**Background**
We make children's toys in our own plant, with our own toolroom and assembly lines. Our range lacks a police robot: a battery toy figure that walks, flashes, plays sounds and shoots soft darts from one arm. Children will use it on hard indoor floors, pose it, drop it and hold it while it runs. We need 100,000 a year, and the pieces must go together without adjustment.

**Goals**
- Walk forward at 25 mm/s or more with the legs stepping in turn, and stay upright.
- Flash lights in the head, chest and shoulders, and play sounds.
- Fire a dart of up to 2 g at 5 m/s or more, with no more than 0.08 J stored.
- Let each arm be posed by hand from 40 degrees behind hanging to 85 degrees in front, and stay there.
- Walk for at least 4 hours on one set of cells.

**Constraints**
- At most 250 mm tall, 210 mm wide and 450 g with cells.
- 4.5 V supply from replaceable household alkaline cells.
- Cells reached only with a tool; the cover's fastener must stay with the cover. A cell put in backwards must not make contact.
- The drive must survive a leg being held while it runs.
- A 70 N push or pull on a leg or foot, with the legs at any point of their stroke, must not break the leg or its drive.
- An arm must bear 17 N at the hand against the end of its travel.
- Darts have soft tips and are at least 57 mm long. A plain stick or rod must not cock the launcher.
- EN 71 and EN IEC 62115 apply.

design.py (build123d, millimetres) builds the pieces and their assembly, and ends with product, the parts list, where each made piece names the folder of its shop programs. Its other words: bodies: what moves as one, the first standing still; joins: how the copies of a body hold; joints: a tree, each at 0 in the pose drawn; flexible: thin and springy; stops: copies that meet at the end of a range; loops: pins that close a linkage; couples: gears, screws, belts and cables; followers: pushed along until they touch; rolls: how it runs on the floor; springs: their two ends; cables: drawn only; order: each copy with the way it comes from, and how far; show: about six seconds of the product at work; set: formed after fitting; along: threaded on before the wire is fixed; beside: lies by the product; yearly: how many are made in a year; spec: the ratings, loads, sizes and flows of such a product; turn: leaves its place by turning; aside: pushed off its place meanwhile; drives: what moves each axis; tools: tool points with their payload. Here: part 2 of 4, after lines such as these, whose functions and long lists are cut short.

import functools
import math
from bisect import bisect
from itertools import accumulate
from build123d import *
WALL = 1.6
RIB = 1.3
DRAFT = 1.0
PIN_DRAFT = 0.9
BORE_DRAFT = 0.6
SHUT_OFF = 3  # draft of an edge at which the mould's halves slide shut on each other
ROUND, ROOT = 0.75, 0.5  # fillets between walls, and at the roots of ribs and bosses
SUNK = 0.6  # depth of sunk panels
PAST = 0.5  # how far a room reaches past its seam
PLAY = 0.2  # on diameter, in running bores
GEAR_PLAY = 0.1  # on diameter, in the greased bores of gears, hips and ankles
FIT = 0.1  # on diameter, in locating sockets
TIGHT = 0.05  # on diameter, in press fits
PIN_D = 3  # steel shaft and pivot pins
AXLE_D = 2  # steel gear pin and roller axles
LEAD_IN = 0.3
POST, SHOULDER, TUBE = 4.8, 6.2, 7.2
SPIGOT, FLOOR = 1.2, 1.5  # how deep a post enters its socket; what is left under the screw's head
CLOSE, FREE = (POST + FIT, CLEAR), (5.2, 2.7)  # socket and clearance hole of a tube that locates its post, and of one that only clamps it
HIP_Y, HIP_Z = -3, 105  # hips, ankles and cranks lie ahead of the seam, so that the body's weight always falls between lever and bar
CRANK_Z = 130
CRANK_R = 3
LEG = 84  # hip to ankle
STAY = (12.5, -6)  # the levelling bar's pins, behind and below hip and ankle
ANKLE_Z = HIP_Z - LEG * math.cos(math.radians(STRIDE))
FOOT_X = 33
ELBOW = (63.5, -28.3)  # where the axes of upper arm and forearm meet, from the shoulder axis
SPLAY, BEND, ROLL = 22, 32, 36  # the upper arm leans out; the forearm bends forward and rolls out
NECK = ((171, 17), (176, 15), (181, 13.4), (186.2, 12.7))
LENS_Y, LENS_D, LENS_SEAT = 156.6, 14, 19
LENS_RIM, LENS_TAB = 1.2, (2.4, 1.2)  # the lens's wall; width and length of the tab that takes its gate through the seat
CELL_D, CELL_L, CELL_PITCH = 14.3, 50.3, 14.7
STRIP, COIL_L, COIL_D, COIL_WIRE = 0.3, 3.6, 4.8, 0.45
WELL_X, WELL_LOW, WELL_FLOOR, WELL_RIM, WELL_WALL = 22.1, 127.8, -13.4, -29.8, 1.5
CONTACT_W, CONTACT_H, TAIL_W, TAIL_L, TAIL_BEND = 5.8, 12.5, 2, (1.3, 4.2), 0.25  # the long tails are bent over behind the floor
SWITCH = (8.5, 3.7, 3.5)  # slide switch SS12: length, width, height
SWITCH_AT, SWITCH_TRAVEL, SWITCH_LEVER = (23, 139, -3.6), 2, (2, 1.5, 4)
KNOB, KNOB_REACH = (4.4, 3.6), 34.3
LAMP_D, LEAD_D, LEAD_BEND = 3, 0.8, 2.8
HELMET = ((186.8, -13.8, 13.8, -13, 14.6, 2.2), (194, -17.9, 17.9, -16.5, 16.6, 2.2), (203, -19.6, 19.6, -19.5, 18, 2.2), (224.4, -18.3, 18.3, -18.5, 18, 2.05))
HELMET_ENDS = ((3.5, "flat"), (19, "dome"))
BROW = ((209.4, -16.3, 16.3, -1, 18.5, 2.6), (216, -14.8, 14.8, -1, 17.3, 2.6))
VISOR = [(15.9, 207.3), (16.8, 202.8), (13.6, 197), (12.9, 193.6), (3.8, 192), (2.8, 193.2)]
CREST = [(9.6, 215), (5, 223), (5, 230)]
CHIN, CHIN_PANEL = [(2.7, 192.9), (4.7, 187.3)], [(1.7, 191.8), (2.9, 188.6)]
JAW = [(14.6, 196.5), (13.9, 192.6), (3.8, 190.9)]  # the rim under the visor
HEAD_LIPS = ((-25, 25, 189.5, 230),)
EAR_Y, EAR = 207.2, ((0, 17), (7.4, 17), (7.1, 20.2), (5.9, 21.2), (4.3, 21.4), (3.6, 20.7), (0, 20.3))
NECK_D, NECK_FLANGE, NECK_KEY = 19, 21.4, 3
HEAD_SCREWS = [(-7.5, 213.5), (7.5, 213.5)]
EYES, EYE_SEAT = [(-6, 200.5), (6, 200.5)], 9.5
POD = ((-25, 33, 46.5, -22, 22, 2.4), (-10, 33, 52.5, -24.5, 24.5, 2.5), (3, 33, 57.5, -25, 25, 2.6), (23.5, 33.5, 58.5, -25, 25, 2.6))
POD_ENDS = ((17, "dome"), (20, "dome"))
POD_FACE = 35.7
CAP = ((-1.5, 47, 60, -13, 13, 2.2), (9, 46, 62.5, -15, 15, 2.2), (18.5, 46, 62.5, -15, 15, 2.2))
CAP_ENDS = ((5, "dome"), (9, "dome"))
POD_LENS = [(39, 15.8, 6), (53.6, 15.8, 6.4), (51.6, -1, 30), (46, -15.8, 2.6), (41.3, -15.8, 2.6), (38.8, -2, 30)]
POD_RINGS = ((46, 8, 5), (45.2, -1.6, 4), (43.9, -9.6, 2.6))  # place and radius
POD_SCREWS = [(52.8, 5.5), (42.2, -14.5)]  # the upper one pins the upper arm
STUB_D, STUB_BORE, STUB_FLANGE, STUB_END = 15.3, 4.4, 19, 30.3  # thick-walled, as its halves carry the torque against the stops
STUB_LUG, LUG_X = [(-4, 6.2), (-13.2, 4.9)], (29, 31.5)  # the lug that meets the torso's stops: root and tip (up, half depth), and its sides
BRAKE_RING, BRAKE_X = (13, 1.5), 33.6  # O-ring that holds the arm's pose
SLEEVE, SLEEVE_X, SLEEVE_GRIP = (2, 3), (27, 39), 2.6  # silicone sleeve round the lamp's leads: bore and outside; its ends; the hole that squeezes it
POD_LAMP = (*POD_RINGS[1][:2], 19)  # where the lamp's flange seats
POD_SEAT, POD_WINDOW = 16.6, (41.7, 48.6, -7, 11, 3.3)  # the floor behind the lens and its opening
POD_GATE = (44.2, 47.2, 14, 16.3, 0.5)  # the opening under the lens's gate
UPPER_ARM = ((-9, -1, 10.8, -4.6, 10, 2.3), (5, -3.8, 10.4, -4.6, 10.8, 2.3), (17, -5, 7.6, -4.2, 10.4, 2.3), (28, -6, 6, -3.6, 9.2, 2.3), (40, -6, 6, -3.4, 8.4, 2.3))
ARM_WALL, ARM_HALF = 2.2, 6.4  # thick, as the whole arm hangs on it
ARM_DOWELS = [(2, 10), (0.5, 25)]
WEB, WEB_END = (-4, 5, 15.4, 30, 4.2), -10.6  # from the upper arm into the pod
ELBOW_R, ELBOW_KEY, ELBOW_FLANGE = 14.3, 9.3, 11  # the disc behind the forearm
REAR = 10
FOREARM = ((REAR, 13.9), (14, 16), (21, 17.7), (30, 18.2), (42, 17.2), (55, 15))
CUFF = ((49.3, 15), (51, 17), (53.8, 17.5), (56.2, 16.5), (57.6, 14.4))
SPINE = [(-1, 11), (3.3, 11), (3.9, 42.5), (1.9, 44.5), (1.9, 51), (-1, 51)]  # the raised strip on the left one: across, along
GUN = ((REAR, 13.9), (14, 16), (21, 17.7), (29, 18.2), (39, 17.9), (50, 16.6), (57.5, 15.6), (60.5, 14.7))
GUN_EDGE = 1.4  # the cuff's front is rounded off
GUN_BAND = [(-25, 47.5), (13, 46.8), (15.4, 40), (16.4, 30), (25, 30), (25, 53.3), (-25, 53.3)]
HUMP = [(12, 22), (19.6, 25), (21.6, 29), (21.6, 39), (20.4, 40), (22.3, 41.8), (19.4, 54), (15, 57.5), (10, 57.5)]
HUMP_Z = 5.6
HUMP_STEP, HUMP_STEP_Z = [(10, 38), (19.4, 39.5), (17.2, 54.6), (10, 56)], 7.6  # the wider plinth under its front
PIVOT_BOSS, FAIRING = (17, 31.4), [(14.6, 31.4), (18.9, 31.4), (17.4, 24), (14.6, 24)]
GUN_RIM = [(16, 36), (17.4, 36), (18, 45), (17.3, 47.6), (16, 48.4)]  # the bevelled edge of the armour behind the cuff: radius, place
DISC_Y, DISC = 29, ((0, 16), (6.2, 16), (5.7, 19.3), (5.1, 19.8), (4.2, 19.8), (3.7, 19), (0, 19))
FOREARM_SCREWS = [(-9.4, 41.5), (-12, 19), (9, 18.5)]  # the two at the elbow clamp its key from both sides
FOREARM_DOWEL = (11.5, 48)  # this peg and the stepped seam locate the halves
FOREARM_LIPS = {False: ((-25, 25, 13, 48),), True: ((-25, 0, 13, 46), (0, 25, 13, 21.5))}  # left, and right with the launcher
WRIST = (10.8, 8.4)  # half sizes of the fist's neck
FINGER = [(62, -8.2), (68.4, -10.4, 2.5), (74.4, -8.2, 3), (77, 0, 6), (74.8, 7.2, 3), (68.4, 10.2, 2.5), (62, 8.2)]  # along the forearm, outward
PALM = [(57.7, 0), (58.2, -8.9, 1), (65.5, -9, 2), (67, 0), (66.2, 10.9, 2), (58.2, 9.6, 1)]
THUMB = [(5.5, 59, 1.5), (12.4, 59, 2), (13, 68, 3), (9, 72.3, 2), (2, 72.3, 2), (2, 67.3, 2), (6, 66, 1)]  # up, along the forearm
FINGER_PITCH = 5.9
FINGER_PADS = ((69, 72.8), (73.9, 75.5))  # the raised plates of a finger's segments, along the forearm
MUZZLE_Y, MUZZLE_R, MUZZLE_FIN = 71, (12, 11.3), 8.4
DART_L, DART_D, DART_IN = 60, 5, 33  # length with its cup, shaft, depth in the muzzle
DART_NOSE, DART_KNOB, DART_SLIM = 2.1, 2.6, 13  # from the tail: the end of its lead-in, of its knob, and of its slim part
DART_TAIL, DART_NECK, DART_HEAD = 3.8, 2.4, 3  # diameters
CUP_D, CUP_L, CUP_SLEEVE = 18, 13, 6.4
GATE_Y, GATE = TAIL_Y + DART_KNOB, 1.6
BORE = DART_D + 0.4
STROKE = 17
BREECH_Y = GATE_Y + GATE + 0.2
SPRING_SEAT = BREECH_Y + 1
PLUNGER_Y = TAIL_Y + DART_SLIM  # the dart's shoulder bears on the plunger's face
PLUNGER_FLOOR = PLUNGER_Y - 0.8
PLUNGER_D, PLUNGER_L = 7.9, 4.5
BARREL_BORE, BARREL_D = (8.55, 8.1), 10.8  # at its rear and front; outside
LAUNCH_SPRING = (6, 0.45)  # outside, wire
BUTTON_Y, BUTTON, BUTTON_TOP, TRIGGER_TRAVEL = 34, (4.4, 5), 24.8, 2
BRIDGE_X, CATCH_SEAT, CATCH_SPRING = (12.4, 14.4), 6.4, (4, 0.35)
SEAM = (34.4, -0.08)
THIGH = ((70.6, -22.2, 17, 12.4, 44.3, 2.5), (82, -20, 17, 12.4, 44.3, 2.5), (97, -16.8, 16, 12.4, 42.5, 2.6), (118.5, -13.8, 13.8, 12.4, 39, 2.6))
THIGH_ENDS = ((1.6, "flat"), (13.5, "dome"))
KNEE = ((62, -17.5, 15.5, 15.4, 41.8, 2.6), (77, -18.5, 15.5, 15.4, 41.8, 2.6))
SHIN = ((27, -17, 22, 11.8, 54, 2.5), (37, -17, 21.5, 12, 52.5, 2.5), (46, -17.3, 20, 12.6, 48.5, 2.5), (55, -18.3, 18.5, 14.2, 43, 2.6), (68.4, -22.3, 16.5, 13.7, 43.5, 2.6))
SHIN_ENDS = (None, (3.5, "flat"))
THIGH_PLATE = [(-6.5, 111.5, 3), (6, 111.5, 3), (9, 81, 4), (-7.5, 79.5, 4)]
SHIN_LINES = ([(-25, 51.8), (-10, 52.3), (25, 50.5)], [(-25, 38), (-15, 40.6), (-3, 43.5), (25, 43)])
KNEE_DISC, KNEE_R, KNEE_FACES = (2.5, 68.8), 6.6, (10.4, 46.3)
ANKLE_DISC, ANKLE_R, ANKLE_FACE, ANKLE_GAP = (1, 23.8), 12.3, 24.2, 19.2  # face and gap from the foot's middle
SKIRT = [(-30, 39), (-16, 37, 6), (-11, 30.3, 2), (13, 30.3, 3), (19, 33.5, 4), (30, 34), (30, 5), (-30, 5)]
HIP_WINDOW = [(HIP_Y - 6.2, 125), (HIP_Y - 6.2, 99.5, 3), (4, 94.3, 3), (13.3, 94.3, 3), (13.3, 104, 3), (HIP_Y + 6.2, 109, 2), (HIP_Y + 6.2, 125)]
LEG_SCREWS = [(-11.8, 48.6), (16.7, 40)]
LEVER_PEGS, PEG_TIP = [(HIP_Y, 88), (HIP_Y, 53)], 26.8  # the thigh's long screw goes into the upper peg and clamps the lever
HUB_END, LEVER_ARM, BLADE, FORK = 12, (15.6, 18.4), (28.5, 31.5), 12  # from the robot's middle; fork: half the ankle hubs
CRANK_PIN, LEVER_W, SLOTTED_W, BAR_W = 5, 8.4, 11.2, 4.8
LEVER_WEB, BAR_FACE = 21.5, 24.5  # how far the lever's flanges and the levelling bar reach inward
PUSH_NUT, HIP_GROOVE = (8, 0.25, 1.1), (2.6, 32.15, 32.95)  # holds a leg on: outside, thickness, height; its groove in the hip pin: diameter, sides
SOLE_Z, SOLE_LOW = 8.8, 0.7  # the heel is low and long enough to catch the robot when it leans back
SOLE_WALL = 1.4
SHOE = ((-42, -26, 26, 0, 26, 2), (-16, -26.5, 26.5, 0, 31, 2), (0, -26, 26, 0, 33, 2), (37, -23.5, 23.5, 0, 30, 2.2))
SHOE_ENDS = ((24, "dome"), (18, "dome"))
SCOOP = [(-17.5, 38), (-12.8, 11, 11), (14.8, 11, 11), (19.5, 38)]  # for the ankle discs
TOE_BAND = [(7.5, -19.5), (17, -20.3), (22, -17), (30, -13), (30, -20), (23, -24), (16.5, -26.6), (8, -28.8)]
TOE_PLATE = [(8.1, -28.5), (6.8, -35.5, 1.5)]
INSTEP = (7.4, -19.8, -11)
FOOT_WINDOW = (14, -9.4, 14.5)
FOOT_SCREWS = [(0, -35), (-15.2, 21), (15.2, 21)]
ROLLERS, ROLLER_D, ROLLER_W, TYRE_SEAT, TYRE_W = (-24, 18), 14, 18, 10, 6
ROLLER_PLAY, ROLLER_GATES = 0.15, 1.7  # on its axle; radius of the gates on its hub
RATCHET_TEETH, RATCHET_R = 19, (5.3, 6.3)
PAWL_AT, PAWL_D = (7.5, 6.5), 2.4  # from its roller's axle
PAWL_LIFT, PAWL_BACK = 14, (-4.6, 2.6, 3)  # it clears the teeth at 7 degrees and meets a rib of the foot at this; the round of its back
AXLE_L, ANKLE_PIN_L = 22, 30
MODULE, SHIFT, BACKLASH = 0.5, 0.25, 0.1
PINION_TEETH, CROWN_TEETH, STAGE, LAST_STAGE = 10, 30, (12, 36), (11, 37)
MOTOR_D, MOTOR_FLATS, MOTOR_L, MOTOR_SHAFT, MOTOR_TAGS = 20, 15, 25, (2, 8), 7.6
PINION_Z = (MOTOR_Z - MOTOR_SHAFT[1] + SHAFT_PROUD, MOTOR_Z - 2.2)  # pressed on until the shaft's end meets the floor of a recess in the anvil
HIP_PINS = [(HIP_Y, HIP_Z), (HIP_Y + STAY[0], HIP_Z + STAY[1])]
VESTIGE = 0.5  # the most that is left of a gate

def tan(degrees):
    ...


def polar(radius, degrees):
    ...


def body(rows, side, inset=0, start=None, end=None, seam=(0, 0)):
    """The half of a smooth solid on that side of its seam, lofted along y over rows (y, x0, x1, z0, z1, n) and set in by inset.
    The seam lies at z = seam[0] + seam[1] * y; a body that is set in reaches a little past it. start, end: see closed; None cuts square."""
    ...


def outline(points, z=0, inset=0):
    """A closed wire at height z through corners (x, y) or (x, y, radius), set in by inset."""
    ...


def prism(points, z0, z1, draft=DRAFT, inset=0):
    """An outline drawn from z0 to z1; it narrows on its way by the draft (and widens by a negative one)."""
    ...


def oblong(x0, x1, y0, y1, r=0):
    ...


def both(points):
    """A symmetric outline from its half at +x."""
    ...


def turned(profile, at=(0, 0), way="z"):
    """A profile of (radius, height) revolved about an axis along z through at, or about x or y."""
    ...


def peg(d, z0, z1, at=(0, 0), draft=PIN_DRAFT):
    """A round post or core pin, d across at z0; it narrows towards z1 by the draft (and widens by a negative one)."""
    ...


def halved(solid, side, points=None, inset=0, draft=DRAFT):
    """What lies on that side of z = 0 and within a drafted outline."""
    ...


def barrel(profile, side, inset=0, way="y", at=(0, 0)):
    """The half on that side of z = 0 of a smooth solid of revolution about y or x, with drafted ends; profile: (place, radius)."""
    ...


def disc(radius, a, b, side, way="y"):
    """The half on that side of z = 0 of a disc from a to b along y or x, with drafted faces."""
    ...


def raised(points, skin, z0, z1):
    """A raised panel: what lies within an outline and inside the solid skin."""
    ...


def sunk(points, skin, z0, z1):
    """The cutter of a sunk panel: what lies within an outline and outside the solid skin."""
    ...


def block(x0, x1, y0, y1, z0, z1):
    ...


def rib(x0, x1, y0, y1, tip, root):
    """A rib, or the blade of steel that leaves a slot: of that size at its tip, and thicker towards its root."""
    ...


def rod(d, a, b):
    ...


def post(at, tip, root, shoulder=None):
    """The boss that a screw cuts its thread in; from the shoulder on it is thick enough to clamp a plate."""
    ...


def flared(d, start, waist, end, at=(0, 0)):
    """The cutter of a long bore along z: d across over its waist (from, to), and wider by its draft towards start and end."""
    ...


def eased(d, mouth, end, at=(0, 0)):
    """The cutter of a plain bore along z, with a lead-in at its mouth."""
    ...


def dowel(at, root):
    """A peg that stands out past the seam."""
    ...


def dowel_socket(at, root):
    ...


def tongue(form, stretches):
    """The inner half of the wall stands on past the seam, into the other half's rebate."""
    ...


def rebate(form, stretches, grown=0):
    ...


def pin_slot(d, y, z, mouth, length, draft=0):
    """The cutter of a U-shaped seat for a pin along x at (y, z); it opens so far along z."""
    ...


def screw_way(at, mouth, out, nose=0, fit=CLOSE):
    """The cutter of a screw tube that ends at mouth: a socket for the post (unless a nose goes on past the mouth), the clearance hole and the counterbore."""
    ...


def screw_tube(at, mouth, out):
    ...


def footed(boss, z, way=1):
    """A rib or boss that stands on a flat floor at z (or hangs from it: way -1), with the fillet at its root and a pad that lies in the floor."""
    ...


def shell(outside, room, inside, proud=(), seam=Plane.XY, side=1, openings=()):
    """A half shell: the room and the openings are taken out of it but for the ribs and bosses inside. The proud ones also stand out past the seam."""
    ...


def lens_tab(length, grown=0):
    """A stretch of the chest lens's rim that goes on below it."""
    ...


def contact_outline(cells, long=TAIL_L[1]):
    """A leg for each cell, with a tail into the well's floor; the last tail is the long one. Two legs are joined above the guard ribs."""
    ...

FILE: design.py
def contact(cells):
    """As it is set: its long tail is bent round the underside of the floor."""
    x, straight, under = CELL_PITCH * (cells - 1) / 2, WELL_WALL - TAIL_BEND, -WELL_WALL - STRIP
    end = STRIP + TAIL_BEND + TAIL_L[1] - straight - math.pi / 2 * (TAIL_BEND + STRIP / 2)
    tail = [(-1, 0), (under, 0, TAIL_BEND + STRIP), (under, end), (-WELL_WALL, end), (-WELL_WALL, STRIP, TAIL_BEND), (-1, STRIP)]
    with BuildPart() as plate:
        with BuildSketch():
            add(Face(outline(contact_outline(cells, 1))))
        extrude(amount=STRIP)
        add(prism(tail, x - TAIL_W / 2, x + TAIL_W / 2, 0).moved(Plane.YZ.location))
    return plate.part


def make_end_contact():
    return contact(1)


def make_bridge_contact():
    return contact(2)


def coil(outside, wire, length):
    with BuildPart() as spring:
        with BuildSketch():
            Circle(outside / 2)
            Circle(outside / 2 - wire, mode=Mode.SUBTRACT)
        extrude(amount=length)
    return spring.part


def make_cell_spring():
    return coil(COIL_D, COIL_WIRE, COIL_L)


def make_chest_lens():
    r = LENS_D / 2
    with BuildPart() as lens:
        with BuildSketch(Plane.XZ):
            with BuildLine():
                Polyline((r, 2.2), (r, 0), (r - LENS_RIM, 0), (r - LENS_RIM, 1.4))
                TangentArc((0, 3), (r - LENS_RIM, 1.4), tangent=(1, 0))
                Line((0, 3), (0, 4.3))
                TangentArc((0, 4.3), (r, 2.2), tangent=(1, 0))
            make_face()
        revolve(axis=Axis.Z)
        add(lens_tab(LENS_TAB[1]))
    return lens.part


def make_switch_knob():
    """Its flange lies on z = 0, over the switch, and keeps it in the torso; it slides along x."""
    with BuildPart() as knob:
        add(prism(oblong(-4.2, 4.2, -2.7, 2.7, 0.8), 0, 1, 0))
        add(prism(oblong(-KNOB[0] / 2, KNOB[0] / 2, -KNOB[1] / 2, KNOB[1] / 2, 0.6), 1, KNOB_REACH - SWITCH_AT[0] - SWITCH[2] - 0.1, DRAFT))
        chamfer(knob.edges().group_by(Axis.Z)[-1], 0.3)
        Box(SWITCH_LEVER[0] - TIGHT, SWITCH_LEVER[1] - TIGHT, 6, align=(Align.CENTER, Align.CENTER, Align.MIN), mode=Mode.SUBTRACT)
    return knob.part


# ---------------------------------------------------------------- head


def helmet(side, inset=0):
    return body(HELMET, side, inset, *HELMET_ENDS)


def head_fittings(side):
    """The ears, and the flanged neck that the torso's halves trap."""
    top = NECK[-1][0]
    neck = [disc(NECK_FLANGE / 2, top - 3.5, top - 1.9, side), disc(NECK_D / 2, top - 2.5, top + 1.6, side)]
    return [*neck, *(halved(turned([(a, hand * x) for a, x in EAR], (0, EAR_Y), "x"), side) for hand in (1, -1))]


def throat():
    return rod(NECK_D - 3, (0, NECK[-1][0] - 5, 0), (0, HELMET[0][0] + 3, 0))


def visor_window(inset=0):
    return prism(both(VISOR), 3, 24, DRAFT, inset - 0.15)


def make_head_front():
    with BuildPart() as skin:
        add(helmet(1))
        add(raised(both(CREST), helmet(1, -1.2), 0, 24))
        add([body(BROW, 1, 0, (1.2, "flat"), (3.4, "flat")), raised(both(CHIN), helmet(1, -1.2), 11, 24), raised(oblong(-16.4, 16.4, VISOR[0][1] - 0.6, VISOR[0][1] + 1.7), helmet(1, -0.6), 6, 24)])
        add(raised(both(JAW), helmet(1, -0.5), 6, 24))
        add(sunk(both(CHIN_PANEL), helmet(1, -0.7), 10, 24), mode=Mode.SUBTRACT)
        add(head_fittings(1))
        add([prism(oblong(*sorted((hand * 17.6, hand * 20.6)), EAR_Y + k - 0.55, EAR_Y + k + 0.55), 5, 8 - 0.1 * k * k, 3) for hand in (1, -1) for k in (-2.7, -0.9, 0.9, 2.7)])  # ribs on the ears
    with BuildPart() as front:
        add(shell(skin.part, helmet(1, WALL), [], [post(at, -SPIGOT, 24) for at in HEAD_SCREWS]))
        add(tongue(helmet, HEAD_LIPS))
        add([visor_window(), throat()], mode=Mode.SUBTRACT)
    return front.part


def make_head_back():
    with BuildPart() as skin:
        add(helmet(-1))
        add(raised(oblong(-CREST[-1][0], CREST[-1][0], 217.6, 230), helmet(-1, -1.2), 0, -24))
        add(head_fittings(-1))
        add(block(-NECK_KEY / 2, NECK_KEY / 2, NECK[-1][0] - 2.5, NECK[-1][0] + 1.2, -NECK_D / 2 + 1, -NECK_FLANGE / 2 + 0.05))  # keeps the head from turning
    with BuildPart() as back:
        add(shell(skin.part, helmet(-1, WALL), [screw_tube(at, 0, -24) for at in HEAD_SCREWS], side=-1))
        add(rebate(helmet, HEAD_LIPS), mode=Mode.SUBTRACT)
        add([throat(), *(screw_way(at, 0, -24) for at in HEAD_SCREWS)], mode=Mode.SUBTRACT)
    return back.part


def visor_tabs():
    return oblong(-9, 9, 205.5, 209.2), oblong(-7, 7, 190.4, 194.8)


def make_visor():
    with BuildPart() as visor:
        add(visor_window(0.1) & helmet(1, 0.5))
        split(bisect_by=Plane.XY.offset(7.9))
        with BuildPart(mode=Mode.SUBTRACT):
            add(helmet(1, 2.2))
            add([peg(LAMP_D + 2.3, EYE_SEAT, 24, at, -PIN_DRAFT) - peg(LAMP_D + 0.1, 0, 24, at, 0) for at in EYES], mode=Mode.SUBTRACT)  # lamp sockets
        add([prism(tab, 5, 24) & (helmet(1, WALL + 0.06) - helmet(1, WALL + 1.3)) for tab in visor_tabs()])
    return visor.part


# ---------------------------------------------------------------- shoulders and upper arms (the left ones; the right ones are their mirror images)


def pod(side, inset=0):
    return body(POD, side, inset, *POD_ENDS)


def pod_form(side, inset=0):
    with BuildPart() as form:
        add(pod(side, inset))
        add(body(CAP, side, inset, *CAP_ENDS))
        add(prism(oblong(20, POD_FACE + inset, -40, 40), -side, side * 30, -DRAFT, tan(DRAFT)), mode=Mode.SUBTRACT)
    return form.part


def stub(side):
    """The hollow axle of the arm, with its flange, its stop lug and the groove of its friction ring."""
    steps = ((STUB_FLANGE, STUB_END, STUB_END + 1.45), (STUB_D, STUB_END + 0.7, BRAKE_X - 1), (BRAKE_RING[0], BRAKE_X - 1.5, BRAKE_X + 1.5), (STUB_D, BRAKE_X + 1, POD_FACE + 1.2))
    wedge = prism([*STUB_LUG, *((y, -z) for y, z in STUB_LUG[::-1])], 20, 40, 0).moved(Plane.YZ.location)
    lug = halved(wedge, side, oblong(*LUG_X, STUB_LUG[1][0] + 0.02, STUB_LUG[0][0] - 0.02))
    return [*(disc(d / 2, a, b, side, "x") for d, a, b in steps), lug]


def upper_arm_seat(hand):
    """The upper arm as it lies in its pod."""
    return Pos(hand * ELBOW[0], ELBOW[1]) * Rot(0, 0, hand * SPLAY) * Rot(0, 90, 0)


def elbow_face():
    """The forearm's rear face as it lies on the upper arm, with y along the forearm."""
    return Rot(0, 0, 180 - BEND)


def upper_arm_limbs(side, inset=0):
    web = [prism(oblong(*WEB), -0.6, WEB_END + inset, 2, inset)] if side < 0 else []
    return [body(UPPER_ARM, side, inset), *web]


def pod_openings(side):
    """For the upper arm, and for the lamp's leads: they come through the stub in a sleeve, which the pod's halves squeeze onto them."""
    limbs = [limb.moved(upper_arm_seat(1)) for half in (1, -1) for limb in upper_arm_limbs(half, -0.2)]
    grip = rod(SLEEVE_GRIP, (POD_FACE - 1, 0, 0), (POD_FACE + WALL + 1, 0, 0))
    return [*limbs, disc(STUB_BORE / 2, LUG_X[0] - 1, POD_FACE - 0.2, side, "x"), grip]


def arm_cradle(side):
    """The rib that bears on the top of the upper arm."""
    top = UPPER_ARM[-1][0]
    return rib(0.3, 9.5, top - (2.5 if side > 0 else 2.1), top - 0.8, side * 3, side * 30).moved(Pos(*ELBOW) * Rot(0, 0, SPLAY)) - body(UPPER_ARM, 1, -0.05).moved(upper_arm_seat(1))


def web_cheek(side):
    """The rib that bears on the upper arm's web, so that the lip of the opening does not."""
    face = abs(WEB[side < 0]) - 0.22
    return rib(WEB_END + 1, WEB_END + 1 + RIB, WEB[2] - 2, WEB[3] - WEB[4], side * face, side * 30).moved(Pos(*ELBOW) * Rot(0, 0, SPLAY))


def pod_window(grown=0):
    """The pocket of the lens, and the opening in its floor."""
    return [prism(POD_LENS, POD_SEAT - grown, 30, -DRAFT, -0.05 - grown), prism(oblong(*POD_WINDOW), POD_SEAT - 2, 30, -DRAFT, -0.02 * (grown > 0))]


def pod_gate_window(grown=0):
    return prism(oblong(*POD_GATE), POD_SEAT, POD_SEAT - 2, -SHUT_OFF, -grown)


def pod_joints():
    """Each screw's place, and where its tube ends."""
    return zip(POD_SCREWS, (-ARM_HALF, 0))


@functools.cache
def make_left_pod_front():
    with BuildPart() as skin:
        add(pod_form(1))
        add(stub(1))
    with BuildPart() as front:
        add(shell(skin.part, pod_form(1, WALL), [prism(POD_LENS, POD_SEAT - RIB, 30, -DRAFT, -RIB), arm_cradle(1), web_cheek(1)], [post(at, z - SPIGOT, 30) for at, z in pod_joints()], openings=pod_openings(1)))
        add([*pod_window(), pod_gate_window()], mode=Mode.SUBTRACT)
        rims = [rim for face in front.faces().filter_by(GeomType.BSPLINE) for rim in face.inner_wires()]
        fillet(max(rims, key=lambda rim: rim.center().Z).edges(), 0.3)
    return front.part


@functools.cache
def make_left_pod_back():
    with BuildPart() as skin:
        add(pod_form(-1))
        add(stub(-1))
    with BuildPart() as back:
        add(shell(skin.part, pod_form(-1, WALL), [arm_cradle(-1), web_cheek(-1), *(screw_tube(at, z, -30) for at, z in pod_joints())], openings=pod_openings(-1)))
        add([screw_way(at, z, -30) for at, z in pod_joints()], mode=Mode.SUBTRACT)
        outside = max(back.faces().filter_by(GeomType.BSPLINE), key=lambda face: len(face.inner_wires()))
        fillet([edge for rim in outside.inner_wires() for edge in rim.edges()], 0.3)  # the screw holes' rims would be sharp
    return back.part


def make_right_pod_front():
    return mirror(make_left_pod_front(), Plane.YZ)


def make_right_pod_back():
    return mirror(make_left_pod_back(), Plane.YZ)


@functools.cache
def make_left_shoulder_lens():
    with BuildPart() as lens:
        add(prism(POD_LENS, POD_SEAT, 30) & pod(1, -0.8))
        add([(peg(2 * r, 18, 30, (x, y)) - peg(2 * r - 3, 18, 30, (x, y), -PIN_DRAFT)) & pod(1, -1.3) for x, y, r in POD_RINGS])
        with BuildPart(mode=Mode.SUBTRACT):
            add(prism(POD_LENS, POD_SEAT - 1, 30, DRAFT, RIB) & pod(1, SUNK))
            add(peg(LAMP_D + 2.3, POD_LAMP[2], 30, POD_LAMP[:2], -PIN_DRAFT) - peg(LAMP_D + 0.1, 0, 30, POD_LAMP[:2], 0), mode=Mode.SUBTRACT)  # lamp socket
    return lens.part


def make_right_shoulder_lens():
    return mirror(make_left_shoulder_lens(), Plane.YZ)


def elbow_key(y0, y1, grown=0):
    """A hexagon about y, with corners on the seams of both the upper arm and the left forearm."""
    corners = [polar(ELBOW_KEY, a + b) for b in (0, 180) for a in (0, ROLL, 90 + ROLL / 2)]
    return prism(corners, -y0, -y1, 0, -grown).moved(Rot(90, 0, 0))


def upper_arm_form(side, inset=0):
    """The limb, and the disc, neck and flange of the elbow."""
    with BuildPart() as form:
        add(upper_arm_limbs(side, inset))
        add(prism(oblong(-40, 40, -1 - inset, 30), -side, side * 25, -DRAFT).moved(elbow_face()), mode=Mode.SUBTRACT)
        if not inset:
            elbow = [barrel(((-1.8, ELBOW_R - 1.1), (-1.1, ELBOW_R - 0.3), (0, ELBOW_R)), side), halved(elbow_key(-0.6, WALL + 0.8), side), disc(ELBOW_FLANGE, WALL + 0.15, WALL + 1.7, side)]
            add([part.moved(elbow_face()) for part in elbow])
    return form.part


def elbow_bore():
    return turned([(0, -0.5), (ELBOW_KEY - 3.2, 0), (ELBOW_KEY - 3.2, 5), (0, 5)], way="y").moved(elbow_face())


def upper_arm_notch(grown=0):
    """Takes the post of the pod's upper screw."""
    at = (upper_arm_seat(1).inverse() * Pos(*POD_SCREWS[0])).position
    return pin_slot(POST + 0.45 + 2 * grown, at.Y, at.Z, -1 - at.Z, 20, SHUT_OFF)


def upper_arm_half(side):
    """Two pegs of the inner half locate the outer one, which is solid round its notch; the seam is cemented."""
    saddle = rib(-9, 9, UPPER_ARM[-1][0] - 9, 45, -1, 12)
    inside, pegs = ([saddle, *(dowel_socket(at, 12) for at in ARM_DOWELS)], []) if side > 0 else ([], [dowel(at, -12) for at in ARM_DOWELS])
    with BuildPart() as half:
        add(shell(upper_arm_form(side), upper_arm_form(side, ARM_WALL), inside, pegs, side=side))
        add([elbow_bore(), upper_arm_notch()] if side > 0 else elbow_bore(), mode=Mode.SUBTRACT)
    return half.part


@functools.cache
def make_left_upper_arm_outer():
    return upper_arm_half(1)


@functools.cache
def make_left_upper_arm_inner():
    return upper_arm_half(-1)


def make_right_upper_arm_outer():
    return mirror(make_left_upper_arm_outer(), Plane.XY)


def make_right_upper_arm_inner():
    return mirror(make_left_upper_arm_inner(), Plane.XY)


# ---------------------------------------------------------------- forearms, fist and launcher


def forearm_form(gun, side, inset=0):
    with BuildPart() as form:
        add(barrel(GUN if gun else FOREARM, side, inset))
        add(prism(HUMP, -side * PAST * (inset > 0), side * (HUMP_Z - inset), 14, inset) if gun else barrel(CUFF, side, inset))
    return form.part


def elbow_hole(gun, grown=0):
    hole = elbow_key(REAR - 1, REAR + WALL + 1, 0.08 + grown).moved(Rot(0, ROLL, 0))
    return hole.mirror(Plane.XY) if gun else hole


def forearm_screws(gun):
    """Each screw's place, and the side that it comes from: the outer one, but for the launcher's front screw."""
    return [(at, -1 if gun and k else 1) for k, at in enumerate(FOREARM_SCREWS)]


def forearm_seam(gun):
    return functools.partial(barrel, GUN if gun else FOREARM), FOREARM_LIPS[gun]


def forearm_half(skin, room, gun, side, inside, openings):
    with BuildPart() as outside:
        add(skin)
        add(turned([(r, side * z) for r, z in DISC], (0, DISC_Y)))
    root, heads = side * 22, [at for at, way in forearm_screws(gun) if way == side]
    posts = [post(at, -side * SPIGOT, root) for at in FOREARM_SCREWS if at not in heads]
    sockets, pegs = ([], [dowel(FOREARM_DOWEL, root)]) if side > 0 else ([dowel_socket(FOREARM_DOWEL, root)], [])
    with BuildPart() as half:
        add(shell(outside.part, room, [*inside, *sockets, *(screw_tube(at, 0, root) for at in heads)], [*posts, *pegs], side=side))
        if side > 0:
            add(tongue(*forearm_seam(gun)))
        else:
            add(rebate(*forearm_seam(gun)), mode=Mode.SUBTRACT)
        add([elbow_hole(gun), *openings, *(screw_way(at, 0, root, fit=FREE) for at in heads)], mode=Mode.SUBTRACT)
    return half.part


def wrist_hole(side, grown=0):
    end, (w, h) = CUFF[-1][0], WRIST
    return prism(oblong(-w - 0.12, w + 0.12, end - 4.6, end + 1), -side, side * (h + 0.1 + grown), DRAFT, -grown)


def left_forearm(side):
    with BuildPart() as skin:
        add(forearm_form(False, side))
        add(prism([(-side * z, y) for z, y in SPINE], 10, 25, 0).moved(Rot(0, 90, 0)) & barrel(FOREARM, side, -0.5))
    return forearm_half(skin.part, forearm_form(False, side, WALL), False, side, [], [wrist_hole(side)])


def make_left_forearm_outer():
    return left_forearm(1)


def make_left_forearm_inner():
    return left_forearm(-1)


def launcher_ways(grown=0):
    """The seats of the muzzle and the button."""
    long, wide = (size / 2 + 0.15 + grown for size in BUTTON)
    return [rod(2 * (MUZZLE_R[0] + 0.1 + grown), (0, GUN[-1][0] - 2.2, 0), (0, MUZZLE_Y + 10, 0)), block(BRIDGE_X[1] - 0.1, 40, BUTTON_Y - long, BUTTON_Y + long, -wide, wide)]


def launcher_room(side, bulkheads):
    """The inside of the right forearm, rounded at the elbow's wall, under the hump and along the bulkheads that stand across it."""
    with BuildPart() as hump:
        add(prism(HUMP, -side * PAST, side * (HUMP_Z - WALL), 14, WALL))
        fillet(hump.faces().sort_by(Axis.Z)[-(side > 0)].edges(), ROUND)
    with BuildPart() as room:
        add(barrel(GUN, side, WALL))
        fillet(min(room.edges().filter_by(GeomType.LINE, reverse=True), key=lambda edge: edge.center().Y), ROUND)
        add(hump.part)
        add(bulkheads, mode=Mode.SUBTRACT)
        roots = [edge for edge in room.edges(Select.NEW) if edge.length > 15 and abs((edge @ 0.5).Z) > 10]
        fillet(ShapeList(roots).sort_by(Axis.Y)[:-1], ROOT)  # the last corner is the seat of the muzzle's flange
    return room.part


def right_forearm(side):
    with BuildPart() as skin:
        add(barrel(GUN, side))
        fillet(max(skin.edges().filter_by(GeomType.LINE, reverse=True), key=lambda edge: edge.center().Y), GUN_EDGE)
        add(sunk(GUN_BAND, barrel(GUN, side, SUNK), -side, side * 22), mode=Mode.SUBTRACT)
        add(halved(turned(GUN_RIM, way="y"), side, oblong(-25, 13.4, 30, 55)))
        add([prism(HUMP, 0, side * HUMP_Z, 14), prism(HUMP_STEP, side * 2, side * HUMP_STEP_Z, 8), peg(4.4, side * 3, side * 8.2, PIVOT_BOSS, 8), prism(FAIRING, side * 3, side * 7.2, 8)])
    root, cuff = side * 22, GUN[-1][0]
    seat = lambda y0, y1, d, x0=-7.5, x1=7.5: rib(x0, x1, y0, y1, 0, root) - rod(d, (0, y0 - 1, 0), (0, y1 + 1, 0))
    bulkheads = [
        seat(GATE_Y - 1.5, GATE_Y - 0.2, DART_TAIL + 0.8, x1=BRIDGE_X[0] - TRIGGER_TRAVEL),  # guides the catch, and stops it going down
        seat(BREECH_Y, BREECH_Y + RIB, BARREL_D + PLAY, x1=BRIDGE_X[0]),
        seat(cuff - 5.1, cuff - 3.8, BARREL_D + 0.7, -20, 13) - block(0, MUZZLE_FIN + 0.3, cuff - 6, cuff - 3, -RIB / 2 - 0.1, RIB / 2 + 0.1),  # behind the muzzle's flange
    ]
    inside = [
        rib(CATCH_SEAT - 1.2, CATCH_SEAT + 1.7, BUTTON_Y - 3.3, BUTTON_Y + 3.3, 0, root) - rod(CATCH_SPRING[0] + 0.3, (CATCH_SEAT, BUTTON_Y, 0), (20, BUTTON_Y, 0)),
        rib(CATCH_SEAT, BRIDGE_X[0] - TRIGGER_TRAVEL - 0.08, BUTTON_Y - 3.6, BUTTON_Y - 2.4, 0, root),  # takes the finger's force behind the button
        rib(BRIDGE_X[1], 24, BUTTON_Y + 3.5, BUTTON_Y + 4.8, 0, root),  # stops the catch going up
    ]
    return forearm_half(skin.part, launcher_room(side, bulkheads), True, side, inside, launcher_ways())


def make_right_forearm_inner():
    return right_forearm(1)


def make_right_forearm_outer():
    return right_forearm(-1)


def pillow(points, z, draft):
    """An outline drawn to both sides of z = 0."""
    return Solid.make_loft([outline(points, -z, tan(draft) * z), outline(points), outline(points, z, tan(draft) * z)], ruled=True)


def finger(points, x0, x1, r):
    """An outline across the fist, between x0 and x1, with its sides rounded off by r."""
    edge = [(r * (1 - math.cos(a)) - 0.1, r * (1 - math.sin(a))) for a in map(math.radians, (12, 50, 90))]
    sections = [*((x0 + s, inset) for s, inset in edge), *((x1 - s, inset) for s, inset in edge[::-1])]
    return Solid.make_loft([outline(points, x, inset) for x, inset in sections], ruled=True).moved(Plane.YZ.location)


def fist_core(grown=0):
    """The hollow of the fist, drawn out at the wrist."""
    room = oblong(-WRIST[0] + 1.4, WRIST[0] - 1.4, -WRIST[1] + 1.4, WRIST[1] - 1.4, 3)
    return Solid.make_loft([outline(room, y, inset - grown) for y, inset in ((51, 0), (69.2, 0.3), (73 + grown, 2.6))], ruled=True).moved(Rot(-90, 0, 0))


def make_fist():
    end, (w, h) = CUFF[-1][0], WRIST
    fingers = [(k * FINGER_PITCH, back, [(y - back * (y > FINGER[0][0]), z * wide, *r) for y, z, *r in FINGER]) for k, back, wide in ((-2, 1.2, 0.88), (-1, 0.3, 0.97), (0, 0, 1), (1, 0.8, 0.95))]
    with BuildPart() as fist:
        add([finger(points, x, x + FINGER_PITCH, 1.6) for x, back, points in fingers])
        add(pillow(oblong(-2 * FINGER_PITCH + 0.2, 2 * FINGER_PITCH - 0.2, 50, 80), 12, 2), mode=Mode.INTERSECT)
        for x, back, points in fingers:
            plated = prism(points, x, x + FINGER_PITCH, 0, -0.4).moved(Plane.YZ.location)
            add([pillow(oblong(x + 1.1, x + FINGER_PITCH - 1.1, y0 - back, y1 - back), 12, DRAFT) & plated for y0, y1 in FINGER_PADS])
        add(finger(PALM, -12.3, 12.3, 2.2) & pillow(oblong(-12.2, 12.2, 50, 80), 12, 2))
        add(Solid.make_loft([outline(THUMB, z, inset) for z, inset in ((0, 0), (-9.7, 0.4), (-10.8, 0.8), (-11.3, 1.5))], ruled=True))
        add([pillow(oblong(-w, w, end - 2.2, end + 2.6), h, DRAFT), pillow(oblong(-w - 1.4, w + 1.4, end - 3.5, end - 2), h + 0.6, DRAFT), pillow(oblong(-8, 8, end - 3.5, end - 2), h + 2.4, DRAFT)])  # neck and flange
        add(fist_core(), mode=Mode.SUBTRACT)
    return fist.part

def gate_flat(r, z0, z1):
    """The cutter of a flat on a flange, on which the vestige of its gate stays within the flange's radius."""
    return block(r - VESTIGE, 2 * r, -r, r, z0, z1)


def make_muzzle():
    """Along z, as it lies along the forearm. Its barrel reaches back to the catch, and the step at its mouth stops the plunger."""
    (r0, r1), y, bore, stop = MUZZLE_R, GUN[-1][0], BORE / 2, PLUNGER_Y + STROKE
    with BuildPart() as muzzle:
        add(turned([(r0 - 1.5, y - 3.45), (r0 + 1.5, y - 3.45), (r0 + 1.5, y - 2), (r0, y - 2), (r0 - 0.15, y + 5), (r1, MUZZLE_Y - 2.6), (r1 - 1, MUZZLE_Y - 1.4), (r1 - 2.4, MUZZLE_Y - 1.2), (r1 - 2.8, MUZZLE_Y - 1.8),
                    (bore + 2, MUZZLE_Y - 1.8), (bore + 1.7, MUZZLE_Y), (bore + 0.8, MUZZLE_Y), (bore + 0.4, MUZZLE_Y - 0.5), (bore, MUZZLE_Y - 1.5), (bore, stop), (BARREL_BORE[1] / 2, stop),
                    (BARREL_BORE[0] / 2, SPRING_SEAT), (BARREL_D / 2, SPRING_SEAT), (BARREL_D / 2 + 0.25, MUZZLE_Y - 3.4), (r1 - 1.4, MUZZLE_Y - 3.4)]))
        fillet(muzzle.edges().filter_by(GeomType.CIRCLE).filter_by_position(Axis.Z, MUZZLE_Y - 3.5, MUZZLE_Y - 3.3), ROUND)  # behind its face
        add(gate_flat(r0 + 1.5, y - 4, y), mode=Mode.SUBTRACT)
        add(rib(BARREL_D / 2 - 0.4, MUZZLE_FIN, -RIB / 2, RIB / 2, y - 5.6, MUZZLE_Y - 3))  # keeps it from turning
        add([peg(3, MUZZLE_Y - 2, MUZZLE_Y - 0.5, polar(6.9, 45 + 90 * k), 8) for k in range(4)])
        add([peg(1.4, MUZZLE_Y - 1.5, MUZZLE_Y, polar(6.9, 45 + 90 * k), 0) for k in range(4)], mode=Mode.SUBTRACT)
    return muzzle.part


def make_breech():
    """Cemented into the barrel, it seats the spring and leads the dart's tail to the catch."""
    hole, spigot, seat, tip = (DART_TAIL + 0.3) / 2, (BARREL_BORE[0] - 0.08) / 2, (LAUNCH_SPRING[0] + 0.4) / 2, SPRING_SEAT + 1.5
    with BuildPart() as cap:
        add(turned([(hole, BREECH_Y), (BARREL_D / 2, BREECH_Y), (BARREL_D / 2, SPRING_SEAT), (spigot, SPRING_SEAT), (spigot, tip - LEAD_IN), (spigot - LEAD_IN, tip), (seat, tip), (seat, SPRING_SEAT), (hole + LEAD_IN, SPRING_SEAT), (hole, SPRING_SEAT - LEAD_IN)]))
        add(gate_flat(BARREL_D / 2, BREECH_Y, SPRING_SEAT), mode=Mode.SUBTRACT)
    return cap.part


def make_plunger():
    """A ring that only the dart's shoulder cocks: a thinner rod passes through it, a thicker one cannot reach the catch, and it never reaches the catch itself."""
    hole, r, cup, rear = (DART_TAIL + PLAY) / 2, PLUNGER_D / 2, (LAUNCH_SPRING[0] + 0.25) / 2, PLUNGER_Y - PLUNGER_L
    with BuildPart() as plunger:
        add(turned([(hole, PLUNGER_Y), (r - LEAD_IN, PLUNGER_Y), (r - 0.04, PLUNGER_Y - LEAD_IN), (r, rear + 1), (r, rear), (cup + 0.04, rear), (cup, PLUNGER_FLOOR), (hole, PLUNGER_FLOOR)]))
    return plunger.part


def make_launch_spring():
    return coil(*LAUNCH_SPRING, PLUNGER_FLOOR - SPRING_SEAT)


def make_catch_spring():
    return coil(*CATCH_SPRING, BRIDGE_X[0] - CATCH_SEAT)


def make_trigger():
    """Along z, as it lies along the forearm: the button, and the catch plate whose eye rises into the dart's neck."""
    eye, half = -DART_NECK / 2 - 0.05, DART_TAIL / 2 + 0.3
    with BuildPart() as trigger:
        add(prism(oblong(-3.5, BRIDGE_X[1], -4.4, 4.4, 1), GATE_Y, GATE_Y + GATE, 0))
        add(prism([(eye, -half, half - 0.1), (BRIDGE_X[0], -half), (BRIDGE_X[0], half), (eye, half, half - 0.1)], GATE_Y - 1, GATE_Y + GATE + 1, 0), mode=Mode.SUBTRACT)
        add(prism(oblong(*BRIDGE_X, -3, 3), GATE_Y + 0.1, BUTTON_Y - 3.7, DRAFT))
        add(rod(CATCH_SPRING[0] - 2 * CATCH_SPRING[1] - 0.05, (CATCH_SEAT + TRIGGER_TRAVEL + 0.5, 0, BUTTON_Y), (BRIDGE_X[0] + 0.5, 0, BUTTON_Y)))  # carries the catch spring
        add(prism(oblong(-BUTTON[0] / 2, BUTTON[0] / 2, -BUTTON[1] / 2, BUTTON[1] / 2, 1.2), BRIDGE_X[1] - 0.5, BUTTON_TOP, 0).moved(Pos(0, 0, BUTTON_Y) * Rot(0, 90, 0)))
        chamfer(trigger.edges().group_by(Axis.X)[-1], 0.6)
    return trigger.part


def dart_head():
    """The barbed head that the cup is moulded over, from the shaft's shoulder."""
    r = DART_HEAD / 2
    return [(r, 0), (r, 4.5), (r + 0.5, 4.5), (r - 0.2, 7.5), (0, 7.5)]


def make_dart_shaft():
    """From its tail at z = 0: the knob, the neck that the catch enters, the slim part that passes through plunger and spring, the shaft and its head."""
    r, knob, neck, end = DART_D / 2, DART_TAIL / 2, DART_NECK / 2, DART_L - CUP_L
    with BuildPart() as shaft:
        add(turned([(0, 0), (0.6, 0), (1.1, 0.5), (knob, DART_NOSE), (knob, DART_KNOB), (neck, DART_KNOB), (neck, DART_KNOB + GATE + 0.5), (knob, DART_KNOB + GATE + 1.7), (knob, DART_SLIM), (r, DART_SLIM), (r, end),
                    *((a, end + b) for a, b in dart_head())]))
    return shaft.part


def make_suction_cup():
    """From the end of its sleeve at z = 0."""
    r, sleeve = CUP_D / 2, CUP_SLEEVE / 2
    with BuildPart() as cup:
        with BuildSketch(Plane.XZ):
            with BuildLine():
                Polyline((0, CUP_L - 3), *dart_head()[::-1], (sleeve, 0), (sleeve, CUP_L - 4.6))
                ThreePointArc((sleeve, CUP_L - 4.6), (6.2, CUP_L - 2.9), (r, CUP_L - 0.7))
                Polyline((r, CUP_L - 0.7), (r, CUP_L), (r - 0.5, CUP_L))
                TangentArc((0, CUP_L - 3), (r - 0.5, CUP_L), tangent=(1, 0))
            make_face()
        revolve(axis=Axis.Z)
    return cup.part


# ---------------------------------------------------------------- legs (the left one; the right one is its mirror image)


def leg_seam(hand=1):
    return Plane((0, 0, hand * SEAM[0]), x_dir=(1, 0, 0), z_dir=(0, -hand * SEAM[1], 1))


def thigh(side, inset=0):
    return body(THIGH, side, inset, *THIGH_ENDS, SEAM)


def shin(side, inset=0):
    return body(SHIN, side, inset, *SHIN_ENDS, SEAM)


def leg_form(side, inset=0):
    """Thigh, knee and shin, with the discs at knee and ankle."""
    knee, ankle = KNEE_FACES[side > 0] - side * inset, FOOT_X + side * (ANKLE_FACE - inset)
    k, a = KNEE_R - inset, ANKLE_R - inset
    high, deep = (SEAM[0] + SEAM[1] * y + side * 2 for y in (KNEE_DISC[1], ANKLE_DISC[1]))
    rim = FOOT_X + side * (ANKLE_GAP + 1.6 - inset / 3)
    with BuildPart() as form:
        add(body(KNEE, side, inset, None, None, SEAM))
        add([thigh(side, inset), shin(side, inset)])
        add([turned([(0, high), (k + 0.4, high), (k, knee - side), (k - 0.9, knee), (0, knee)], KNEE_DISC), turned([(0, deep), (a + 0.5, deep), (a, rim), (a - 4.3, ankle), (0, ankle)], ANKLE_DISC)])
    return form.part


def skirt_room(side, grown=0):
    """The room in which the foot rocks."""
    return prism(SKIRT, FOOT_X - side * 5, FOOT_X + side * (ANKLE_GAP + grown), DRAFT, -grown)


def hip_window():
    return prism(HIP_WINDOW, FOOT_X, FOOT_X - 28, -DRAFT)


def push_nut_seat(root):
    """It holds the push nut against the lever's hub, and backs it while the finished leg is pushed on its pin."""
    face, r = BLADE[1] + 0.05, (PUSH_NUT[0] + FIT) / 2
    seat, taper = face + PUSH_NUT[1] + 0.05, tan(PIN_DRAFT) * (root - face)
    return turned([(r, face), (r + 0.9, face), (r + 0.9 + taper, root), (r - 0.85 - taper, root), (r - 0.85, seat), (r, seat)], HIP_PINS[0])


def thigh_hollow(grown=0):
    """Behind the thigh's plate, to keep the wall even."""
    return [prism(THIGH_PLATE, FOOT_X, FOOT_X + 28, DRAFT, WALL - grown) & thigh(1, WALL - 1.9 - grown)]


def leg_half(side):
    out = FOOT_X + side * 28
    knee, ankle = KNEE_FACES[side > 0], FOOT_X + side * ANKLE_FACE
    with BuildPart() as skin:
        add(leg_form(side))
        add([sunk([*line, *((x, y + 0.5) for x, y in line[::-1])], shin(side, 0.4), FOOT_X - side * 5, out) for line in SHIN_LINES], mode=Mode.SUBTRACT)
        add([peg(8, knee - side * SUNK, out, KNEE_DISC, -10), peg(11, ankle - side * SUNK, out, ANKLE_DISC, -10) - peg(7, ankle - side * 2, out, ANKLE_DISC, 10)], mode=Mode.SUBTRACT)
        if side > 0:
            add(raised(THIGH_PLATE, thigh(side, -1.9), FOOT_X, out))
    joints, (high, low) = [(at, leg_joint(at)) for at in LEG_SCREWS], LEVER_PEGS
    if side > 0:  # the posts of the screws, the pegs that carry the lever, and the seat of the push nut
        bosses = [*(post(at, z - SPIGOT, out) for at, z in joints), *(post(at, PEG_TIP, out, BLADE[1]) for at in LEVER_PEGS), push_nut_seat(out)]
    else:
        bosses = [*(screw_tube(at, z, out) for at, z in joints), screw_tube(high, LEVER_WEB, out) + peg(POST, LEVER_WEB, PEG_TIP, high), screw_tube(low, LEVER_WEB, out) - peg(POST + FIT, LEVER_WEB + 0.1, out, low)]
    (x, y), z = joints[-1]
    webs = [rib(x + 1.5, x + 9, y - 1.6, y + 1.6, z + 0.8, out)] if side > 0 else []  # joins the post in the calf to the wall
    with BuildPart() as half:
        add(shell(skin.part, leg_form(side, WALL), webs, bosses, leg_seam(), side, thigh_hollow() if side > 0 else ()))
        add(skirt_room(side), mode=Mode.SUBTRACT)
        if side < 0:
            add([hip_window(), screw_way(high, LEVER_WEB, out, PEG_TIP - LEVER_WEB), *(screw_way(at, z, out) for at, z in joints)], mode=Mode.SUBTRACT)
    return half.part


def leg_joint(at):
    """Where a screw's tube ends, just inside the inner half."""
    return SEAM[0] + SEAM[1] * at[1] - 0.5


@functools.cache
def make_left_leg_outer():
    return leg_half(1)


@functools.cache
def make_left_leg_inner():
    return leg_half(-1)


def make_right_leg_outer():
    return mirror(make_left_leg_outer(), Plane.XY)


def make_right_leg_inner():
    return mirror(make_left_leg_inner(), Plane.XY)


def ankle_hub(d, at):
    z0, z1, r, slope = FOOT_X - FORK, FOOT_X + FORK, d / 2, tan(PIN_DRAFT)
    return turned([(0, z0), (r - slope * (BLADE[0] - z0), z0), (r, BLADE[0]), (r, BLADE[1]), (r - slope * (z1 - BLADE[1]), z1), (0, z1)], at)


def pivot_bores():
    d, waist = PIN_D + GEAR_PLAY, (BLADE[0] + 0.7, BLADE[1] - 0.5)
    hip = [flared(d, HUB_END, (BLADE[0] - 1, BLADE[1]), BLADE[1]), peg(d + 1.2, HUB_END, HUB_END + 0.6, draft=45)]
    return [*hip, flared(d, FOOT_X - FORK, waist, FOOT_X + FORK, (0, -LEG)), *(peg(d + 0.9, FOOT_X + way * FORK, FOOT_X + way * (FORK - 0.45), (0, -LEG), 45) for way in (1, -1))]


def make_leg_lever():
    """From the hip axis: the slotted arm above, and below it the blade that carries the leg, a channel where the bending is greatest."""
    crank, slot = CRANK_Z - HIP_Z, (CRANK_PIN + PLAY) / 2
    top, w, wide = crank + CRANK_R + slot + 3.2, LEVER_W / 2, SLOTTED_W / 2
    hub = both([(3, -4, 2.5), (w + 0.3, 0), (3, 4, 2.5)])  # it leans, to draw from both halves of its mould
    pegs = [(x - HIP_Y, y - HIP_Z) for x, y in LEVER_PEGS]
    with BuildPart() as lever:
        add(prism(both([(w, 0), (wide, 3.6), (wide, top, wide - 0.2)]), *LEVER_ARM, 0))
        add(prism(oblong(-slot, slot, crank - CRANK_R - slot - 0.4, crank + CRANK_R + slot + 0.4, slot - 0.1), LEVER_ARM[0] - 1, LEVER_ARM[1] + 1, 0), mode=Mode.SUBTRACT)
        add([peg(6.6, LEVER_ARM[0], HUB_END), Solid.make_loft([outline(hub, z).moved(Pos(0, y)) for y, z in ((0.4, LEVER_ARM[0]), (-0.4, BLADE[1]))], ruled=True)])
        add([prism([(-w, 0), (-w, -LEG - 4, w - 0.2), (w, -LEG - 4, w - 0.2), (w, 0)], *BLADE, 0), ankle_hub(6.6, (0, -LEG))])
        add([prism(oblong(*sorted((hand * (w - 1.6), hand * (w - 0.04))), pegs[1][1], -0.6), BLADE[0], LEVER_WEB + 0.3) for hand in (1, -1)])
        add([rib(-1.1, 1.1, -LEG, pegs[1][1], LEVER_WEB + 0.3, BLADE[0]), *(peg(LEVER_W - 0.7, BLADE[0], LEVER_WEB, at) for at in pegs)])
        add([*pivot_bores(), *(flared(POST + PLAY, LEVER_WEB, (BLADE[0] + 0.2, BLADE[1]), BLADE[1], at) for at in pegs)], mode=Mode.SUBTRACT)
    return lever.part


def make_levelling_bar():  # as long as the lever, so that the sole stays level
    with BuildPart() as bar:
        add([prism(oblong(-BAR_W / 2, BAR_W / 2, -LEG, 0), BLADE[1], BAR_FACE), ankle_hub(6, (0, -LEG))])
        add(rib(-0.8, 0.8, 4.5 - LEG, -4.5, BLADE[1] - WALL, BAR_FACE - 1), mode=Mode.SUBTRACT)
        add(turned([(0, HUB_END), (2.8, HUB_END), (3, BLADE[1] - 0.8), (3, BLADE[1]), (0, BLADE[1])]))
        add(pivot_bores(), mode=Mode.SUBTRACT)
    return bar.part


# ---------------------------------------------------------------- feet


def shoe(inset=0):
    return body(SHOE, 1, inset, *SHOE_ENDS, (SOLE_Z, 0))


def foot_form(inset=0):
    scoop = prism(SCOOP, 10, 35, 0, -inset).moved(Plane.YZ.location) & prism(oblong(ANKLE_GAP - 0.3 - inset, 40, -40, 40), SOLE_Z - 1, 40, -DRAFT)
    with BuildPart() as form:
        add(shoe(inset))
        add([scoop, scoop.mirror(Plane.YZ)], mode=Mode.SUBTRACT)
    return form.part


def foot_window(grown=0):
    return prism(oblong(-FOOT_WINDOW[0], FOOT_WINDOW[0], *FOOT_WINDOW[1:], 2), 20, 40, -DRAFT, -grown)


def pawl_outline():
    x, y = PAWL_AT
    nose = polar(RATCHET_R[0] + 0.07, 93.2)
    return [(nose[0] - x, nose[1] - y), (-5.3, 0.15), (-1.2, -1.2), (1.6, -1.6, 1.2), (1.6, 1.6, 1.2), PAWL_BACK, (nose[0] - x - 0.05, 1.7, 0.8)]


def pawl_stop(y):
    """The rib that a pawl meets when the robot is turned over, so that it always falls back on its ratchet."""
    lifted = outline(pawl_outline()).rotate(Axis.Z, -PAWL_LIFT).bounding_box().max.Y
    middle = y + PAWL_AT[0] + PAWL_BACK[0]
    return rib(-0.5, 0.5, middle - 2.5, middle + 2.5, ROLLER_D / 2 + PAWL_AT[1] + lifted, 40)


def make_foot_upper():
    axle, pawl = ROLLER_D / 2 + AXLE_D / 2 + 0.05, ROLLER_D / 2 + PAWL_AT[1] + PAWL_D / 2 + 0.15
    w = ROLLER_W / 2
    with BuildPart() as skin:
        add(foot_form())
        add(sunk(both(TOE_BAND), shoe(0.5), SOLE_Z - 1, 40), mode=Mode.SUBTRACT)
        add([raised(both(TOE_PLATE), shoe(-0.6), 15, 40), raised(oblong(-INSTEP[0], INSTEP[0], *INSTEP[1:], 1), shoe(-1.7), 25, 40)])
    # Ribs that shut the roller axles and the pawls in
    caps = [rib(*sorted((hand * (w + 0.7), hand * (w + 2))), y - 2.5, y + 3.8, axle, 40) for hand in (1, -1) for y in ROLLERS]
    keepers = [rib(*sorted((hand * (w + 0.7), hand * (w + 2))), y + 3, y + PAWL_AT[0] + 2, pawl, 40) for hand in (1, -1) for y in ROLLERS]
    with BuildPart() as upper:
        add(shell(skin.part, foot_form(WALL), [*keepers, *map(pawl_stop, ROLLERS)], [*caps, *(post(at, SOLE_Z - SPIGOT, 40) for at in FOOT_SCREWS)], Plane.XY.offset(SOLE_Z)))
        add(foot_window(), mode=Mode.SUBTRACT)
    return upper.part


def sole_form(inset=0):
    """A tray under the shoe's rim, with a round lower edge."""
    rim = shoe().faces().filter_by(Plane.XY)[0].outer_wire()
    size, middle = rim.bounding_box().size, rim.bounding_box().center()
    low, top = SOLE_LOW + inset, SOLE_Z + PAST * (inset > 0)
    levels = ((top, 0), ((top + low) / 2 + 0.6, 0.2), (low + 1.9, 0.6), (low + 0.7, 1.3), (low, 2.3))
    shrunk = lambda z, d: Matrix([[1 - 2 * d / size.X, 0, 0, 0], [0, 1 - 2 * d / size.Y, 0, middle.Y * 2 * d / size.Y], [0, 0, 1, z - SOLE_Z]])
    return Solid.make_loft([rim.transform_geometry(shrunk(z, d + inset)) for z, d in levels])


def ankle_points():
    return (HIP_Y, ANKLE_Z), (HIP_Y + STAY[0], ANKLE_Z + STAY[1])


def make_sole():
    w, axle, floor = ROLLER_W / 2, ROLLER_D / 2, SOLE_LOW + 1
    pawl = axle + PAWL_AT[1]
    cheeks = [rib(*sorted((hand * (w + 0.3), hand * (w + 3))), y + y0, y + y1, z, floor) for hand in (1, -1) for y in ROLLERS for y0, y1, z in ((-3.2, 5, axle + AXLE_D / 2), (4.4, PAWL_AT[0] + 2.7, pawl + PAWL_D / 2 + 0.1))]
    tubes = [screw_tube(at, SOLE_Z, floor) for at in FOOT_SCREWS]
    (y0, z0), (y1, z1) = ankle_points()
    lug = [(y0 - 4.4, floor), (y0 - 3.6, z0 + 3.4, 3), (y0 + 3, z0 + 3.4, 3), (y1 + 3.4, z1 + 2.6, 3), (y1 + 4, floor)]
    lugs = [prism(lug, -20, 20, 0).moved(Plane.YZ.location) & rib(*sorted((hand * (FORK + 0.4), hand * (FORK + 2.4))), -10, 20, ANKLE_Z + 4, floor) for hand in (1, -1)]
    with BuildPart() as sole:
        add(shell(sole_form(), sole_form(SOLE_WALL), [], [footed(boss, SOLE_LOW + SOLE_WALL) for boss in (*tubes, *cheeks, *lugs)], Plane.XY.offset(SOLE_Z), -1))
        add([*(rod(PIN_D - TIGHT, (-FORK - 4, *at), (FORK + 4, *at)) for at in ankle_points()), *(screw_way(at, SOLE_Z, 0) for at in FOOT_SCREWS)], mode=Mode.SUBTRACT)
        for y in ROLLERS:
            add(block(-w - 0.2, w + 0.2, y - 6.3, y + 6.3, 0, 4), mode=Mode.SUBTRACT)
            add(pin_slot(2 * (ROLLER_GATES + 0.8), y, axle, 3, 2 * (w + 0.3 + VESTIGE)), mode=Mode.SUBTRACT)  # clears the gates on the roller's hub
            for at, z, d in ((y, axle, AXLE_D + FIT), (y + PAWL_AT[0], pawl, PAWL_D + PLAY)):
                add(pin_slot(d, at, z, 3, AXLE_L + 0.4), mode=Mode.SUBTRACT)
    return sole.part


def make_roller():
    w, band, seat = ROLLER_W / 2, ROLLER_W / 2 - TYRE_W, TYRE_SEAT / 2
    pitch, nose = 360 / RATCHET_TEETH, seat - tan(BORE_DRAFT) * TYRE_W
    with BuildPart() as roller:
        add(pillow([corner for k in range(RATCHET_TEETH) for corner in (polar(RATCHET_R[0], 94 + k * pitch), polar(RATCHET_R[1], 94.5 + k * pitch), polar(RATCHET_R[1], 97 + k * pitch))], band, BORE_DRAFT))
        add(turned([(0, -w), (nose - 0.5, -w), (nose, -w + 0.5), (seat, -band), (seat, band), (nose, w - 0.5), (nose - 0.5, w), (0, w)]))
        add([turned([(2.4, way * 1), (seat - 1.5, way * 1), (seat - 1.35, way * w), (2.25, way * w)]) for way in (1, -1)], mode=Mode.SUBTRACT)
        add(flared(AXLE_D + ROLLER_PLAY, -w, (-1, 1), w), mode=Mode.SUBTRACT)
    return roller.part


def make_tyre():
    with BuildPart() as tyre:
        with BuildSketch():
            Circle(ROLLER_D / 2)
            Circle(TYRE_SEAT / 2 - 0.2, mode=Mode.SUBTRACT)
        extrude(amount=TYRE_W - 0.5)
        chamfer(tyre.edges().filter_by(GeomType.CIRCLE).group_by(SortBy.RADIUS)[-1], 0.4)
    return tyre.part


def make_pawl():
    """From its pivot. It lies on the ratchet by its own weight and lets the roller turn forward only."""
    with BuildPart() as pawl:
        add(prism(pawl_outline(), -1.5, 1.5, 0))
        add(turned([(0, -AXLE_L / 2), (PAWL_D / 2 - 0.03, -AXLE_L / 2), (PAWL_D / 2 + 0.14, 0), (PAWL_D / 2 - 0.03, AXLE_L / 2), (0, AXLE_L / 2)]))
    return pawl.part




def teeth(count, shift, z0, z1, turn=0):
    """Involute teeth of 20 degrees; one of them points along x, turned by turn."""
    pitch = MODULE * count / 2
    base, tip, root = pitch * math.cos(math.radians(20)), pitch + MODULE * (1 + shift), pitch - MODULE * (1.25 - shift)
    involute = lambda r: math.sqrt(max(r / base, 1) ** 2 - 1) - math.acos(min(base / r, 1))
    half = lambda r: math.degrees((math.pi / 2 + 2 * shift * tan(20) - BACKLASH / MODULE / 2) / count + involute(pitch) - involute(r))
    low = max(base, root)
    radii = low, (low + tip) / 2, tip
    step = 360 / count
    gap = [polar(low, half(low)), polar(root, half(low)), polar(root, step - half(low)), polar(low, step - half(low))]
    with BuildLine() as tooth:
        ThreePointArc(*[polar(r, -half(r)) for r in radii])
        Line(polar(tip, -half(tip)), polar(tip, half(tip)))
        ThreePointArc(*[polar(r, half(r)) for r in radii[::-1]])
        Polyline(*(gap if low > root else gap[1:3]))
    rim = Wire([edge.moved(Pos(0, 0, z0) * Rot(0, 0, turn + k * step)) for k in range(count) for edge in tooth.edges()])
    return Solid.extrude(Face(rim), (0, 0, z1 - z0))


def make_pinion():
    with BuildPart() as pinion:
        add(teeth(PINION_TEETH, SHIFT, 0, PINION_Z[1] - PINION_Z[0], 180))
        add(eased(MOTOR_SHAFT[0] - TIGHT, PINION_Z[1] - PINION_Z[0], -1), mode=Mode.SUBTRACT)
    return pinion.part
